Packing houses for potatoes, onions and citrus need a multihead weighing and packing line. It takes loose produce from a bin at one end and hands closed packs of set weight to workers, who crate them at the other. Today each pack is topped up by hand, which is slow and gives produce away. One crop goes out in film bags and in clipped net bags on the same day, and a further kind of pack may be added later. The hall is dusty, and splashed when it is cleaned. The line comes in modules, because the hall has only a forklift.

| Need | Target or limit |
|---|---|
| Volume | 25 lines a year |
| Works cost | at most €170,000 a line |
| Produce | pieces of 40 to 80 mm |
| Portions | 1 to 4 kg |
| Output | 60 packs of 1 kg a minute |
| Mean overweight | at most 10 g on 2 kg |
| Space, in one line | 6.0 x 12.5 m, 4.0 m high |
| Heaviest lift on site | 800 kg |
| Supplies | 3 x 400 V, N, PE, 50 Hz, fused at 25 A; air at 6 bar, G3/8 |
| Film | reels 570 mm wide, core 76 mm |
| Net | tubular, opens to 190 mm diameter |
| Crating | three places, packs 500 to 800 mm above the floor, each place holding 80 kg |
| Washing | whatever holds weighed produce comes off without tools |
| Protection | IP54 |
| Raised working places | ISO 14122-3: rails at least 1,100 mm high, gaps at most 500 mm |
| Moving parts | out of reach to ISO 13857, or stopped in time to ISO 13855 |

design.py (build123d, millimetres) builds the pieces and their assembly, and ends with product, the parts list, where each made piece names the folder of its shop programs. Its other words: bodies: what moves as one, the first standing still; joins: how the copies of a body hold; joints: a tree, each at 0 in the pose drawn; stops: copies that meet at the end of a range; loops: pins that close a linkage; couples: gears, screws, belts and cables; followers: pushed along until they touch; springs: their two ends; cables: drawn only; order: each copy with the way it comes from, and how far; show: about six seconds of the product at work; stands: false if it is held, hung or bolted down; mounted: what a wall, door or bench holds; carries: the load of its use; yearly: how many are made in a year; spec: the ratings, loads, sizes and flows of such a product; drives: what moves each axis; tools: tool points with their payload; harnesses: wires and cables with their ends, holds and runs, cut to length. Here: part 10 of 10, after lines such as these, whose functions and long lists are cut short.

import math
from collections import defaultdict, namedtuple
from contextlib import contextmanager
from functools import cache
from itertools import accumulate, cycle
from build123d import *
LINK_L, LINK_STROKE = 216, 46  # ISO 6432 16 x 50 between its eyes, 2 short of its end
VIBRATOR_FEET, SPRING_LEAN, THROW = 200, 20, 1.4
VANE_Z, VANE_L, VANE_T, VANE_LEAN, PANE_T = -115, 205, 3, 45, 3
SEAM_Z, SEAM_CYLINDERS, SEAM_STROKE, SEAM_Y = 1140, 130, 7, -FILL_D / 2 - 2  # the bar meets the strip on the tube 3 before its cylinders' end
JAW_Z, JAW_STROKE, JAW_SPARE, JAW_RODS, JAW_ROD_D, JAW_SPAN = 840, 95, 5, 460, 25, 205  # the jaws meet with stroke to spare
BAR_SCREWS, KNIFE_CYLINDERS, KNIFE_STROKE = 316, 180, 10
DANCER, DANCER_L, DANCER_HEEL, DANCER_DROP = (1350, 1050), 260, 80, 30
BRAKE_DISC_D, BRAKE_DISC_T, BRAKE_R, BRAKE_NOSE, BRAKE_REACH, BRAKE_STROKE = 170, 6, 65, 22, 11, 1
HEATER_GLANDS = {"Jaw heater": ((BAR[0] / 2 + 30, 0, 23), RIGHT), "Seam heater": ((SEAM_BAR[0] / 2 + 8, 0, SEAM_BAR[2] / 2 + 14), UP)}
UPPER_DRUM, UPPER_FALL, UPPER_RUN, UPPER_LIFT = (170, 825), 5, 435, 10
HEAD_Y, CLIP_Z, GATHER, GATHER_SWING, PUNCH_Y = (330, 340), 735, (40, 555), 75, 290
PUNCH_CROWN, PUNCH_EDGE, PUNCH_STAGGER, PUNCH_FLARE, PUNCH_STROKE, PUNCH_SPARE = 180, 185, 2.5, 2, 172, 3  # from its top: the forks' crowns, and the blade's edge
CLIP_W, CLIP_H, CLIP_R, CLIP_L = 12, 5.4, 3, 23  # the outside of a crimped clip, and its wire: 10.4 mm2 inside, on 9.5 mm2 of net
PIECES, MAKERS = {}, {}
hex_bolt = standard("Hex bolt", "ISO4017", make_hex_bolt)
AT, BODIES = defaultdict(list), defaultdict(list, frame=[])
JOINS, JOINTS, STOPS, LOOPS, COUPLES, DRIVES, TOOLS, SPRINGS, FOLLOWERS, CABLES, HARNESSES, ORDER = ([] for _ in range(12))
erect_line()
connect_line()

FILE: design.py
def copies(piece):
    return [place * MAKERS[piece]() for place in AT[piece]]


if __name__ == "__main__":
    assembly = Compound(children=[
        *copies("Short shoulder screw"),  # Short shoulder screw
        *copies("Slow gearmotor"),  # Slow gearmotor
        *copies("Slow worm wheel"),  # Slow worm wheel
        *copies("Fast gearmotor"),  # Fast gearmotor
        *copies("Fast worm wheel"),  # Fast worm wheel
        *copies("Feeder gearmotor"),  # Feeder gearmotor
        *copies("Feeder worm wheel"),  # Feeder worm wheel
        *copies("Key"),  # Key
        *copies("Bearing pad"),  # Bearing pad
        *copies("Torque shelf"),  # Torque shelf
        *copies("Feeder shelf"),  # Feeder shelf
        *copies("Levelling foot"),  # Levelling foot
        *copies("Leg foot"),  # Leg foot
        *copies("Low leg foot"),  # Low leg foot
        *copies("Hinge leaf"),  # Hinge leaf
        *copies("Hinge door leaf"),  # Hinge door leaf
        *copies("Front beam"),  # Front beam
        *copies("Right beam"),  # Right beam
        *copies("Rear beam"),  # Rear beam
        *copies("Left beam"),  # Left beam
        *copies("Landing end beam"),  # Landing end beam
        *copies("Landing side beam"),  # Landing side beam
        *copies("Cross beam"),  # Cross beam
        *copies("Joist"),  # Joist
        *copies("Side tread"),  # Side tread
        *copies("Cabinet tread"),  # Cabinet tread
        *copies("Front tread"),  # Front tread
        *copies("Rear tread"),  # Rear tread
        *copies("Side cable tray"),  # Side cable tray
        *copies("Cross cable tray"),  # Cross cable tray
        *copies("Column"),  # Column
        *copies("Cable column"),  # Cable column
        *copies("Inner leg"),  # Inner leg
        *copies("Foot plate"),  # Foot plate
        *copies("Corner head plate"),  # Corner head plate
        *copies("Middle head plate"),  # Middle head plate
        *copies("Knee brace"),  # Knee brace
        *copies("Cable cleat"),  # Cable cleat
        *copies("End post"),  # End post
        *copies("Middle post"),  # Middle post
        *copies("Rail link"),  # Rail link
        *copies("Corner link"),  # Corner link
        *copies("Front top rail"),  # Front top rail
        *copies("Front knee rail"),  # Front knee rail
        *copies("Front toe board"),  # Front toe board
        *copies("Short top rail"),  # Short top rail
        *copies("Short knee rail"),  # Short knee rail
        *copies("Short toe board"),  # Short toe board
        *copies("Side top rail"),  # Side top rail
        *copies("Side knee rail"),  # Side knee rail
        *copies("Side toe board"),  # Side toe board
        *copies("Landing top rail"),  # Landing top rail
        *copies("Landing toe board"),  # Landing toe board
        *copies("Stringer"),  # Stringer
        *copies("Rung"),  # Rung
        *copies("Top step"),  # Top step
        *copies("Ladder foot"),  # Ladder foot
        *copies("Handrail"),  # Handrail
        *copies("Weigher leg"),  # Weigher leg
        *copies("Weigher foot"),  # Weigher foot
        *copies("Weigher top rail"),  # Weigher top rail
        *copies("Weigher low rail"),  # Weigher low rail
        *copies("Weigher cheek"),  # Weigher cheek
        *copies("Weigher side cover"),  # Weigher side cover
        *copies("Cell beam"),  # Cell beam
        *copies("Cell beam tube"),  # Cell beam tube
        *copies("Vibrator bearer"),  # Vibrator bearer
        *copies("Flap beam"),  # Flap beam
        *copies("Weigher cable tray"),  # Weigher cable tray
        *copies("Sensor bracket"),  # Sensor bracket
        *copies("Level sensor"),  # Level sensor
        *copies("Flap lug"),  # Flap lug
        *copies("Flap shaft"),  # Flap shaft
        *copies("Anchor rod"),  # Anchor rod
        *copies("Hose conduit"),  # Hose conduit
        *copies("Valve terminal"),  # Valve terminal
        *copies("Lane vibrator"),  # Lane vibrator
        *copies("Lane vibrator head"),  # Lane vibrator head
        *copies("Tray vibrator"),  # Tray vibrator
        *copies("Tray vibrator head"),  # Tray vibrator head
        *copies("Channel"),  # Channel
        *copies("Left spreading tray"),  # Left spreading tray
        *copies("Right spreading tray"),  # Right spreading tray
        *copies("Inner tray guide"),  # Inner tray guide
        *copies("Outer tray guide"),  # Outer tray guide
        *copies("Tray mat"),  # Tray mat
        *copies("Tray keel"),  # Tray keel
        *copies("Tray sole"),  # Tray sole
        *copies("Load cell"),  # Load cell
        *copies("Hopper right half"),  # Hopper right half
        *copies("Hopper left half"),  # Hopper left half
        *copies("Hopper door"),  # Hopper door
        *copies("Door pin"),  # Door pin
        *copies("Door cylinder"),  # Door cylinder
        *copies("Door cylinder rod"),  # Door cylinder rod
        *copies("Flap cylinder"),  # Flap cylinder
        *copies("Flap cylinder rod"),  # Flap cylinder rod
        *copies("Lane flap"),  # Lane flap
        *copies("Brush axle"),  # Brush axle
        *copies("Brush"),  # Brush
        *copies("Brush post"),  # Brush post
        *copies("Brush carrier"),  # Brush carrier
        *copies("Brush arm"),  # Brush arm
        *copies("Brush motor pad"),  # Brush motor pad
        *copies("Brush pulley"),  # Brush pulley
        *copies("Brush belt"),  # Brush belt
        *copies("Brush belt guard"),  # Brush belt guard
        *copies("Spindle nut arm"),  # Spindle nut arm
        *copies("Brush spindle"),  # Brush spindle
        *copies("Handwheel"),  # Handwheel
        *copies("Medium roller axle"),  # Medium roller axle
        *copies("Medium roller"),  # Medium roller
        *copies("Narrow tail roller axle"),  # Narrow tail roller axle
        *copies("Narrow tail roller"),  # Narrow tail roller
        *copies("Medium tail roller axle"),  # Medium tail roller axle
        *copies("Medium tail roller"),  # Medium tail roller
        *copies("Wide tail roller axle"),  # Wide tail roller axle
        *copies("Wide tail roller"),  # Wide tail roller
        *copies("Flange bearing"),  # Flange bearing
        *copies("Flange bearing ring"),  # Flange bearing ring
        *copies("Plain stub"),  # Plain stub
        *copies("Drive stub"),  # Drive stub
        *copies("Feeder stub"),  # Feeder stub
        *copies("Narrow pulley shell"),  # Narrow pulley shell
        *copies("Medium pulley shell"),  # Medium pulley shell
        *copies("Wide pulley shell"),  # Wide pulley shell
        *copies("Discharge side"),  # Discharge side
        *copies("Discharge inner side"),  # Discharge inner side
        *copies("Discharge bed"),  # Discharge bed
        *copies("Discharge hood"),  # Discharge hood
        *copies("Discharge stand"),  # Discharge stand
        *copies("Tail guard"),  # Tail guard
        *copies("Discharge belt"),  # Discharge belt
        *copies("Bag conveyor side"),  # Bag conveyor side
        *copies("Bag incline bed"),  # Bag incline bed
        *copies("Bag landing bed"),  # Bag landing bed
        *copies("Belt skid"),  # Belt skid
        *copies("Nip guard"),  # Nip guard
        *copies("Bag conveyor leg"),  # Bag conveyor leg
        *copies("Bag conveyor sole"),  # Bag conveyor sole
        *copies("Bag conveyor heel"),  # Bag conveyor heel
        *copies("Bag belt"),  # Bag belt
        *copies("Elevator side"),  # Elevator side
        *copies("Elevator bed"),  # Elevator bed
        *copies("Elevator boot"),  # Elevator boot
        *copies("Boot brush"),  # Boot brush
        *copies("Tail pan"),  # Tail pan
        *copies("Elevator belt"),  # Elevator belt
        *copies("Feeder side"),  # Feeder side
        *copies("Feeder bed"),  # Feeder bed
        *copies("Bin cheek"),  # Bin cheek
        *copies("Bin handle"),  # Bin handle
        *copies("Bin flap"),  # Bin flap
        *copies("Bin back"),  # Bin back
        *copies("Feeder belt"),  # Feeder belt
        *copies("Elevator head leg"),  # Elevator head leg
        *copies("Elevator tail leg"),  # Elevator tail leg
        *copies("Feeder head leg"),  # Feeder head leg
        *copies("Elevator tie"),  # Elevator tie
        *copies("Feeder tie"),  # Feeder tie
        *copies("Cross tie"),  # Cross tie
        *copies("Diverter front"),  # Diverter front
        *copies("Diverter back"),  # Diverter back
        *copies("Diverter open back"),  # Diverter open back
        *copies("Diverter roof"),  # Diverter roof
        *copies("Diverter short roof"),  # Diverter short roof
        *copies("Diverter saddle"),  # Diverter saddle
        *copies("Diverter pane"),  # Diverter pane
        *copies("Slide"),  # Slide
        *copies("Vane"),  # Vane
        *copies("Vane shaft"),  # Vane shaft
        *copies("Vane bush"),  # Vane bush
        *copies("Rotary actuator"),  # Rotary actuator
        *copies("Rotary actuator pinion"),  # Rotary actuator pinion
        *copies("Short leg"),  # Short leg
        *copies("Table rail"),  # Table rail
        *copies("Table tie"),  # Table tie
        *copies("Table motor plate"),  # Table motor plate
        *copies("Left table motor plate"),  # Left table motor plate
        *copies("Swing stud"),  # Swing stud
        *copies("Table spring"),  # Table spring
        *copies("Table spindle"),  # Table spindle
        *copies("Table bearing inner"),  # Table bearing inner
        *copies("Table bearing outer"),  # Table bearing outer
        *copies("Table hub"),  # Table hub
        *copies("Table disc"),  # Table disc
        *copies("Table rim"),  # Table rim
        *copies("Bag stop"),  # Bag stop
        *copies("Starter plate"),  # Starter plate
        *copies("Table starter"),  # Table starter
        *copies("Castor fork"),  # Castor fork
        *copies("Castor wheel"),  # Castor wheel
        *copies("Table gearbox"),  # Table gearbox
        *copies("Table gearbox shaft"),  # Table gearbox shaft
        *copies("Friction wheel"),  # Friction wheel
        *copies("Cabinet shell"),  # Cabinet shell
        *copies("Left vented shell"),  # Left vented shell
        *copies("Right vented shell"),  # Right vented shell
        *copies("Vent dome"),  # Vent dome
        *copies("Cabinet end"),  # Cabinet end
        *copies("Cabinet entry end"),  # Cabinet entry end
        *copies("Packer cabinet end"),  # Packer cabinet end
        *copies("Control panel"),  # Control panel
        *copies("Left control panel"),  # Left control panel
        *copies("Clipper panel"),  # Clipper panel
        *copies("Cabinet door"),  # Cabinet door
        *copies("Deck cabinet door"),  # Deck cabinet door
        *copies("Door gasket"),  # Door gasket
        *copies("Cabinet rail"),  # Cabinet rail
        *copies("Latch housing"),  # Latch housing
        *copies("Latch cam"),  # Latch cam
        *copies("Red stop button"),  # Red stop button
        *copies("Green start button"),  # Green start button
        *copies("White pilot lamp"),  # White pilot lamp
        *copies("Black jog button"),  # Black jog button
        *copies("Emergency stop"),  # Emergency stop
        *copies("Signal lamp"),  # Signal lamp
        *copies("Socket box"),  # Socket box
        *copies("Main switch"),  # Main switch
        *copies("Wall gland plate"),  # Wall gland plate
        *copies("Floor gland plate"),  # Floor gland plate
        *copies("Bagger gland plate"),  # Bagger gland plate
        *copies("Clipper gland plate"),  # Clipper gland plate
        *copies("Outlet filter"),  # Outlet filter
        *copies("Display"),  # Display
        *copies("Panel controller"),  # Panel controller
        *copies("Filter fan"),  # Filter fan
        *copies("Station plate"),  # Station plate
        *copies("Touch screen"),  # Touch screen
        *copies("Stop box"),  # Stop box
        *copies("Bin stop box"),  # Bin stop box
        *copies("Air service unit"),  # Air service unit
        *copies("Mounting plate"),  # Mounting plate
        *copies("DIN rail"),  # DIN rail
        *copies("Long DIN rail"),  # Long DIN rail
        *copies("Earth tab"),  # Earth tab
        *copies("Tie bridge"),  # Tie bridge
        *copies("Wiring duct"),  # Wiring duct
        *copies("Packer duct"),  # Packer duct
        *copies("Riser duct"),  # Riser duct
        *copies("Breaker row"),  # Breaker row
        *copies("Inverter"),  # Inverter
        *copies("Power supply"),  # Power supply
        *copies("Safety relay"),  # Safety relay
        *copies("Contactor"),  # Contactor
        *copies("Packer breakers"),  # Packer breakers
        *copies("Packer controller"),  # Packer controller
        *copies("Stepper drive"),  # Stepper drive
        *copies("Heat controller"),  # Heat controller
        *copies("Valve block"),  # Valve block
        *copies("Terminal strip"),  # Terminal strip
        *copies("Weighing board"),  # Weighing board
        *copies("Vibrator board"),  # Vibrator board
        *copies("Weighing board carrier"),  # Weighing board carrier
        *copies("Vibrator board carrier"),  # Vibrator board carrier
        *copies("Jaw cylinder"),  # Jaw cylinder
        *copies("Jaw cylinder rod"),  # Jaw cylinder rod
        *copies("Punch cylinder"),  # Punch cylinder
        *copies("Punch cylinder rod"),  # Punch cylinder rod
        *copies("Short cylinder"),  # Short cylinder
        *copies("Short cylinder rod"),  # Short cylinder rod
        *copies("Film feed roller axle"),  # Film feed roller axle
        *copies("Film feed roller"),  # Film feed roller
        *copies("Dancer roller axle"),  # Dancer roller axle
        *copies("Dancer roller"),  # Dancer roller
        *copies("Film roller axle"),  # Film roller axle
        *copies("Film roller"),  # Film roller
        *copies("Bagger base beam"),  # Bagger base beam
        *copies("Bagger side"),  # Bagger side
        *copies("Bagger back"),  # Bagger back
        *copies("Bulkhead"),  # Bulkhead
        *copies("Bagger roof"),  # Bagger roof
        *copies("Bagger post"),  # Bagger post
        *copies("Bagger rail"),  # Bagger rail
        *copies("Guard switch"),  # Guard switch
        *copies("Twin guard switch"),  # Twin guard switch
        *copies("Bagger curtain"),  # Bagger curtain
        *copies("Guard door"),  # Guard door
        *copies("Guard pane"),  # Guard pane
        *copies("Gantry plate"),  # Gantry plate
        *copies("Printer"),  # Printer
        *copies("Film sensor"),  # Film sensor
        *copies("Forming plate"),  # Forming plate
        *copies("Collar neck"),  # Collar neck
        *copies("Collar wing"),  # Collar wing
        *copies("Fill tube"),  # Fill tube
        *copies("Funnel"),  # Funnel
        *copies("Tube holder"),  # Tube holder
        *copies("Tube clamp"),  # Tube clamp
        *copies("Left pull plate"),  # Left pull plate
        *copies("Right pull plate"),  # Right pull plate
        *copies("Arm hinge pin"),  # Arm hinge pin
        *copies("Arm hinge barrel"),  # Arm hinge barrel
        *copies("Pull spring"),  # Pull spring
        *copies("Pull motor"),  # Pull motor
        *copies("Pull motor rotor"),  # Pull motor rotor
        *copies("Pull pulley"),  # Pull pulley
        *copies("Pull idler stud"),  # Pull idler stud
        *copies("Pull idler"),  # Pull idler
        *copies("Pull belt"),  # Pull belt
        *copies("Seam bracket"),  # Seam bracket
        *copies("Seam bar"),  # Seam bar
        *copies("Seam strip"),  # Seam strip
        *copies("Seam heater"),  # Seam heater
        *copies("Jaw heater"),  # Jaw heater
        *copies("Jaw rod"),  # Jaw rod
        *copies("Floating jaw rod"),  # Floating jaw rod
        *copies("Heat break"),  # Heat break
        *copies("Jaw plate"),  # Jaw plate
        *copies("Jaw stay"),  # Jaw stay
        *copies("Jaw carrier"),  # Jaw carrier
        *copies("Jaw bush"),  # Jaw bush
        *copies("Seal bar"),  # Seal bar
        *copies("Knife"),  # Knife
        *copies("Reel arm"),  # Reel arm
        *copies("Reel bearing"),  # Reel bearing
        *copies("Splicing table"),  # Splicing table
        *copies("Film clamp"),  # Film clamp
        *copies("Console"),  # Console
        *copies("Printer terminal"),  # Printer terminal
        *copies("Reel shaft"),  # Reel shaft
        *copies("Brake disc"),  # Brake disc
        *copies("Reel brake"),  # Reel brake
        *copies("Reel brake pad"),  # Reel brake pad
        *copies("Film reel"),  # Film reel
        *copies("Core chuck"),  # Core chuck
        *copies("Dancer arm"),  # Dancer arm
        *copies("Exit drum axle"),  # Exit drum axle
        *copies("Exit drum"),  # Exit drum
        *copies("Belt drum axle"),  # Belt drum axle
        *copies("Belt drum"),  # Belt drum
        *copies("Clipper post"),  # Clipper post
        *copies("Light grid"),  # Light grid
        *copies("Bagger light grid"),  # Bagger light grid
        *copies("Clipper bearer"),  # Clipper bearer
        *copies("Clipper roof"),  # Clipper roof
        *copies("Clipper side"),  # Clipper side
        *copies("Clipper apron"),  # Clipper apron
        *copies("Clipper back"),  # Clipper back
        *copies("Clipper door"),  # Clipper door
        *copies("Clipper pane"),  # Clipper pane
        *copies("Clipper wall"),  # Clipper wall
        *copies("Clipper curtain"),  # Clipper curtain
        *copies("Net tube"),  # Net tube
        *copies("Net tube flange"),  # Net tube flange
        *copies("Star knob"),  # Star knob
        *copies("Net funnel"),  # Net funnel
        *copies("Net"),  # Net
        *copies("Net lip"),  # Net lip
        *copies("Net shelf"),  # Net shelf
        *copies("Net arm"),  # Net arm
        *copies("Net roller"),  # Net roller
        *copies("Net roller axle"),  # Net roller axle
        *copies("Net idler axle"),  # Net idler axle
        *copies("Net belt"),  # Net belt
        *copies("Clip head plate"),  # Clip head plate
        *copies("Punch bracket"),  # Punch bracket
        *copies("Bolster"),  # Bolster
        *copies("Clip punch"),  # Clip punch
        *copies("Punch guide"),  # Punch guide
        *copies("Mandrel sleeve"),  # Mandrel sleeve
        *copies("Mandrel plunger"),  # Mandrel plunger
        *copies("Mandrel"),  # Mandrel
        *copies("Wire feeder"),  # Wire feeder
        *copies("Wire feeder gripper"),  # Wire feeder gripper
        *copies("Gather arm"),  # Gather arm
        *copies("Front gather arm"),  # Front gather arm
        *copies("Gather shaft"),  # Gather shaft
        *copies("Anvil"),  # Anvil
        *copies("Cutting pad"),  # Cutting pad
        *copies("Punch dome"),  # Punch dome
        *copies("Wire drum"),  # Wire drum
        *copies("Wire mast"),  # Wire mast
        *copies("Mast head"),  # Mast head
        *copies("Wire guide"),  # Wire guide
        *copies("Exit side"),  # Exit side
        *copies("Left exit side"),  # Left exit side
        *copies("Upper belt frame"),  # Upper belt frame
        *copies("Upper belt bar"),  # Upper belt bar
        *copies("Upper belt"),  # Upper belt
        *copies("Exit bed"),  # Exit bed
        *copies("Exit belt"),  # Exit belt
        *copies("Infeed wall"),  # Infeed wall
        *copies("Infeed side"),  # Infeed side
        *copies("Infeed bed"),  # Infeed bed
        *copies("Infeed belt"),  # Infeed belt
        *copies("Transfer chute"),  # Transfer chute
        *copies("Chute stand"),  # Chute stand
        *copies("Hex bolt M12x20"),  # Hex bolt M12x20
        *copies("Hex bolt M6x12"),  # Hex bolt M6x12
        *copies("Hex bolt M10x20"),  # Hex bolt M10x20
        *copies("Hex bolt M6x20"),  # Hex bolt M6x20
        *copies("Hex bolt M10x120"),  # Hex bolt M10x120
        *copies("Hex bolt M8x20"),  # Hex bolt M8x20
        *copies("Nut M10"),  # Nut M10
        *copies("Nut M6"),  # Nut M6
        *copies("Set screw M6x12"),  # Set screw M6x12
        *copies("Cap screw M5x12"),  # Cap screw M5x12
        *copies("Button screw M6x50"),  # Button screw M6x50
        *copies("Hex bolt M10x40"),  # Hex bolt M10x40
    ])


def baggers(**axes):
    return {f"{side} bagger {axis.replace('_', ' ')}": value for side in ("left", "right") for axis, value in axes.items()}


PORTION = (6, 11, 2)


def filling(flap, throw):
    return {f"flap {PORTION[-1]} stroke": flap, f"channel {PORTION[-1]}": throw, "tray 1": throw, "tray 2": throw}


def hoppers(stroke):
    return {f"front door {lane} stroke": stroke for lane in PORTION}


def clipper(arms, punch, wire=0):
    return {"left gather arm": arms, "right gather arm": arms, "clip punch": punch, "wire feed": wire}


RUNNING = {"feeder": 120, "elevator": 200, "brush drive": 200, "front belt": 400, "rear belt": 400, "left bag belt": 240, "right bag belt": 240,
           "infeed belt": 400, "exit belt": 200, "upper belt": -300, "table 1 drive": 280, "table 2 drive": 280, "table 3 drive": 280}  # degrees a second
BEATS = [{**filling(LINK_STROKE, THROW), **baggers(left_pull=540, right_pull=540, dancer=DANCER_DROP), "left net feed": 480, "right net feed": 480},
         {**filling(0, -THROW), **baggers(front_jaw=JAW_STROKE, rear_jaw=JAW_STROKE, seam_bar=SEAM_STROKE, film_feed=820, reel=100, dancer=0), "upper belt lift": UPPER_LIFT},
         {**filling(0, 0), **hoppers(LINK_STROKE), **baggers(knife=KNIFE_STROKE, reel_brake=BRAKE_STROKE), **clipper(GATHER_SWING, 0, CLIP_L)},
         {**hoppers(0), **baggers(knife=0, seam_bar=0), **clipper(GATHER_SWING, PUNCH_STROKE), "right diverter": 2 * VANE_LEAN},
         {**baggers(front_jaw=0, rear_jaw=0), **clipper(GATHER_SWING, 0)},
         {**clipper(0, 0), "right diverter": 0, "upper belt lift": 0}]

product = {
    "name": "Multihead weighing and packing line for vegetables",
    "yearly": 25,
    "pieces": {name: PIECES[name] for name in AT},
    "bodies": dict(BODIES),
    "joins": JOINS,
    "joints": JOINTS,
    "stops": STOPS,
    "loops": LOOPS,
    "couples": COUPLES,
    "followers": FOLLOWERS,
    "springs": SPRINGS,
    "drives": DRIVES,
    "tools": TOOLS,
    # Supplies: 3 x 400 V + N + PE, 50 Hz, fused at 25 A, to the weigher's cabinet; air at 6 bar to the G3/8 port of the service unit.
    # Weigher's cabinet: main switch, breakers, 24 V 10 A supply. Six stop buttons work the safety relay: the station's with the reset (6x0.5),
    #   the deck's (in the door's loom), the bin's and the three packers' (4x0.5). It drops the dump valve (3x0.34) and the contactor, which feeds inverters, vibrators and the line feed.
    #   Inverters 1 to 5, 400 V 0.8 A each, by 4x1.5 screened: front belt, rear belt, brush, elevator, feeder.
    #   Vibrator board, 230 V, by 3x0.75: 14 lane coils (1 A fuses) and 2 tray coils (4 A fuses).
    #   Weighing board: 14 load cells, 5 V, by 4x0.25 screened; 3 valve terminals and the screen, 24 V and bus, by 4x0.5 screened;
    #   the level sensor by 3x0.34; ready and done of each packer by 4x0.5.
    #   Two socket boxes, one after the other, 230 V 16 A behind an RCBO, by 3x2.5. The fan in the door by the door's loom.
    # Line feed, 400 V 12 A behind a C16, by 5x2.5: through left bagger, right bagger and clipper to the three table starters; from each by 4x1.5 to its motor, 0.6 A.
    # Each packer: main switch, fan 230 V, breakers, 24 V 10 A supply. Its guard switch and its light curtain go to the controller's safety inputs,
    #   which drop the contactor and dump the valve block's air. Belt motor, 400 V 0.8 A, from the motor breaker by 4x1.5.
    #   Bagger: 2 pull motors, 48 V 5 A, from the stepper drive by 4x1 screened; 2 jaw heaters 2.2 A and the seam heater 1.3 A, 230 V, from the heat controller's
    #   4 A fuses by 3x0.75 silicone, and their thermocouples by screened type J extension cable; from the controller, 24 V: printer 5 A by 3x0.75, film feed roller 2 A,
    #   mark and dancer sensors and light curtain's left stick by 3x0.34, its right stick and the guard switch by 4x0.5. The right printer feeds its terminal, 24 V 0.4 A and bus, by 4x0.5 screened.
    #   Valves 1 to 7: rear and front jaw (hose 8), seam bar and knife, two each, and reel brake (hose 4).
    #   Clipper: from the controller, 24 V by 3x0.34, the motor rollers of the infeed and upper belts, 1.7 A each, and of the two net feed belts, 1.1 A each;
    #   signal lamp and light curtain's left stick, 24 V, by 3x0.34; its right stick and the door's switch by 4x0.5. Valves 1 to 4: two gather arms (hose 4), punch (hose 8), wire feed (hose 4).
    # Air: a hose 8x6 from the service unit to each valve terminal (flaps, doors, diverters) and to each packer's valve block.
    "cables": CABLES,
    "harnesses": HARNESSES,
    "order": ORDER,
    "show": [{"move": {**{name: speed * second for name, speed in RUNNING.items()}, **beat}, "seconds": 1, "steady": True} for second, beat in enumerate(BEATS, 1)],
    "carries": [{"on": ["Front tread-1"], "newtons": 1500}, {"on": ["Side tread-1"], "newtons": 1500}, {"on": ["Rung-4"], "newtons": 1500}],
    "stands": False,
    "mounted": [f"{piece}-{k + 1}" for piece in ("Foot plate", "Ladder foot") for k in range(len(AT[piece]))],  # anchored to the floor
    "spec": {
        "size": [4970, 11355, 3500],
        "grams": 4000000,
        "volts": 400,
        "watts": 14000,
        "ip": 54,
        "mates": [["Air service unit-1", "G3/8 port"]],
        "hot": {f"{piece}-{k + 1}": 160 for piece in HEATER_GLANDS for k in range(len(AT[piece]))},
        "work": [{"drive": "front door 1 stroke", "by": "fluid", "out": "front door 1", "travel": 35, "newtons": 3000, "rated": 100},
                 {"drive": "left bagger front jaw", "by": "fluid", "out": "left bagger front jaw", "travel": JAW_STROKE, "newtons": 900, "rated": 1150},
                 {"drive": "clip punch", "by": "fluid", "out": "clip punch", "travel": PUNCH_STROKE, "newtons": 1500, "rated": 1820}],
    },
}
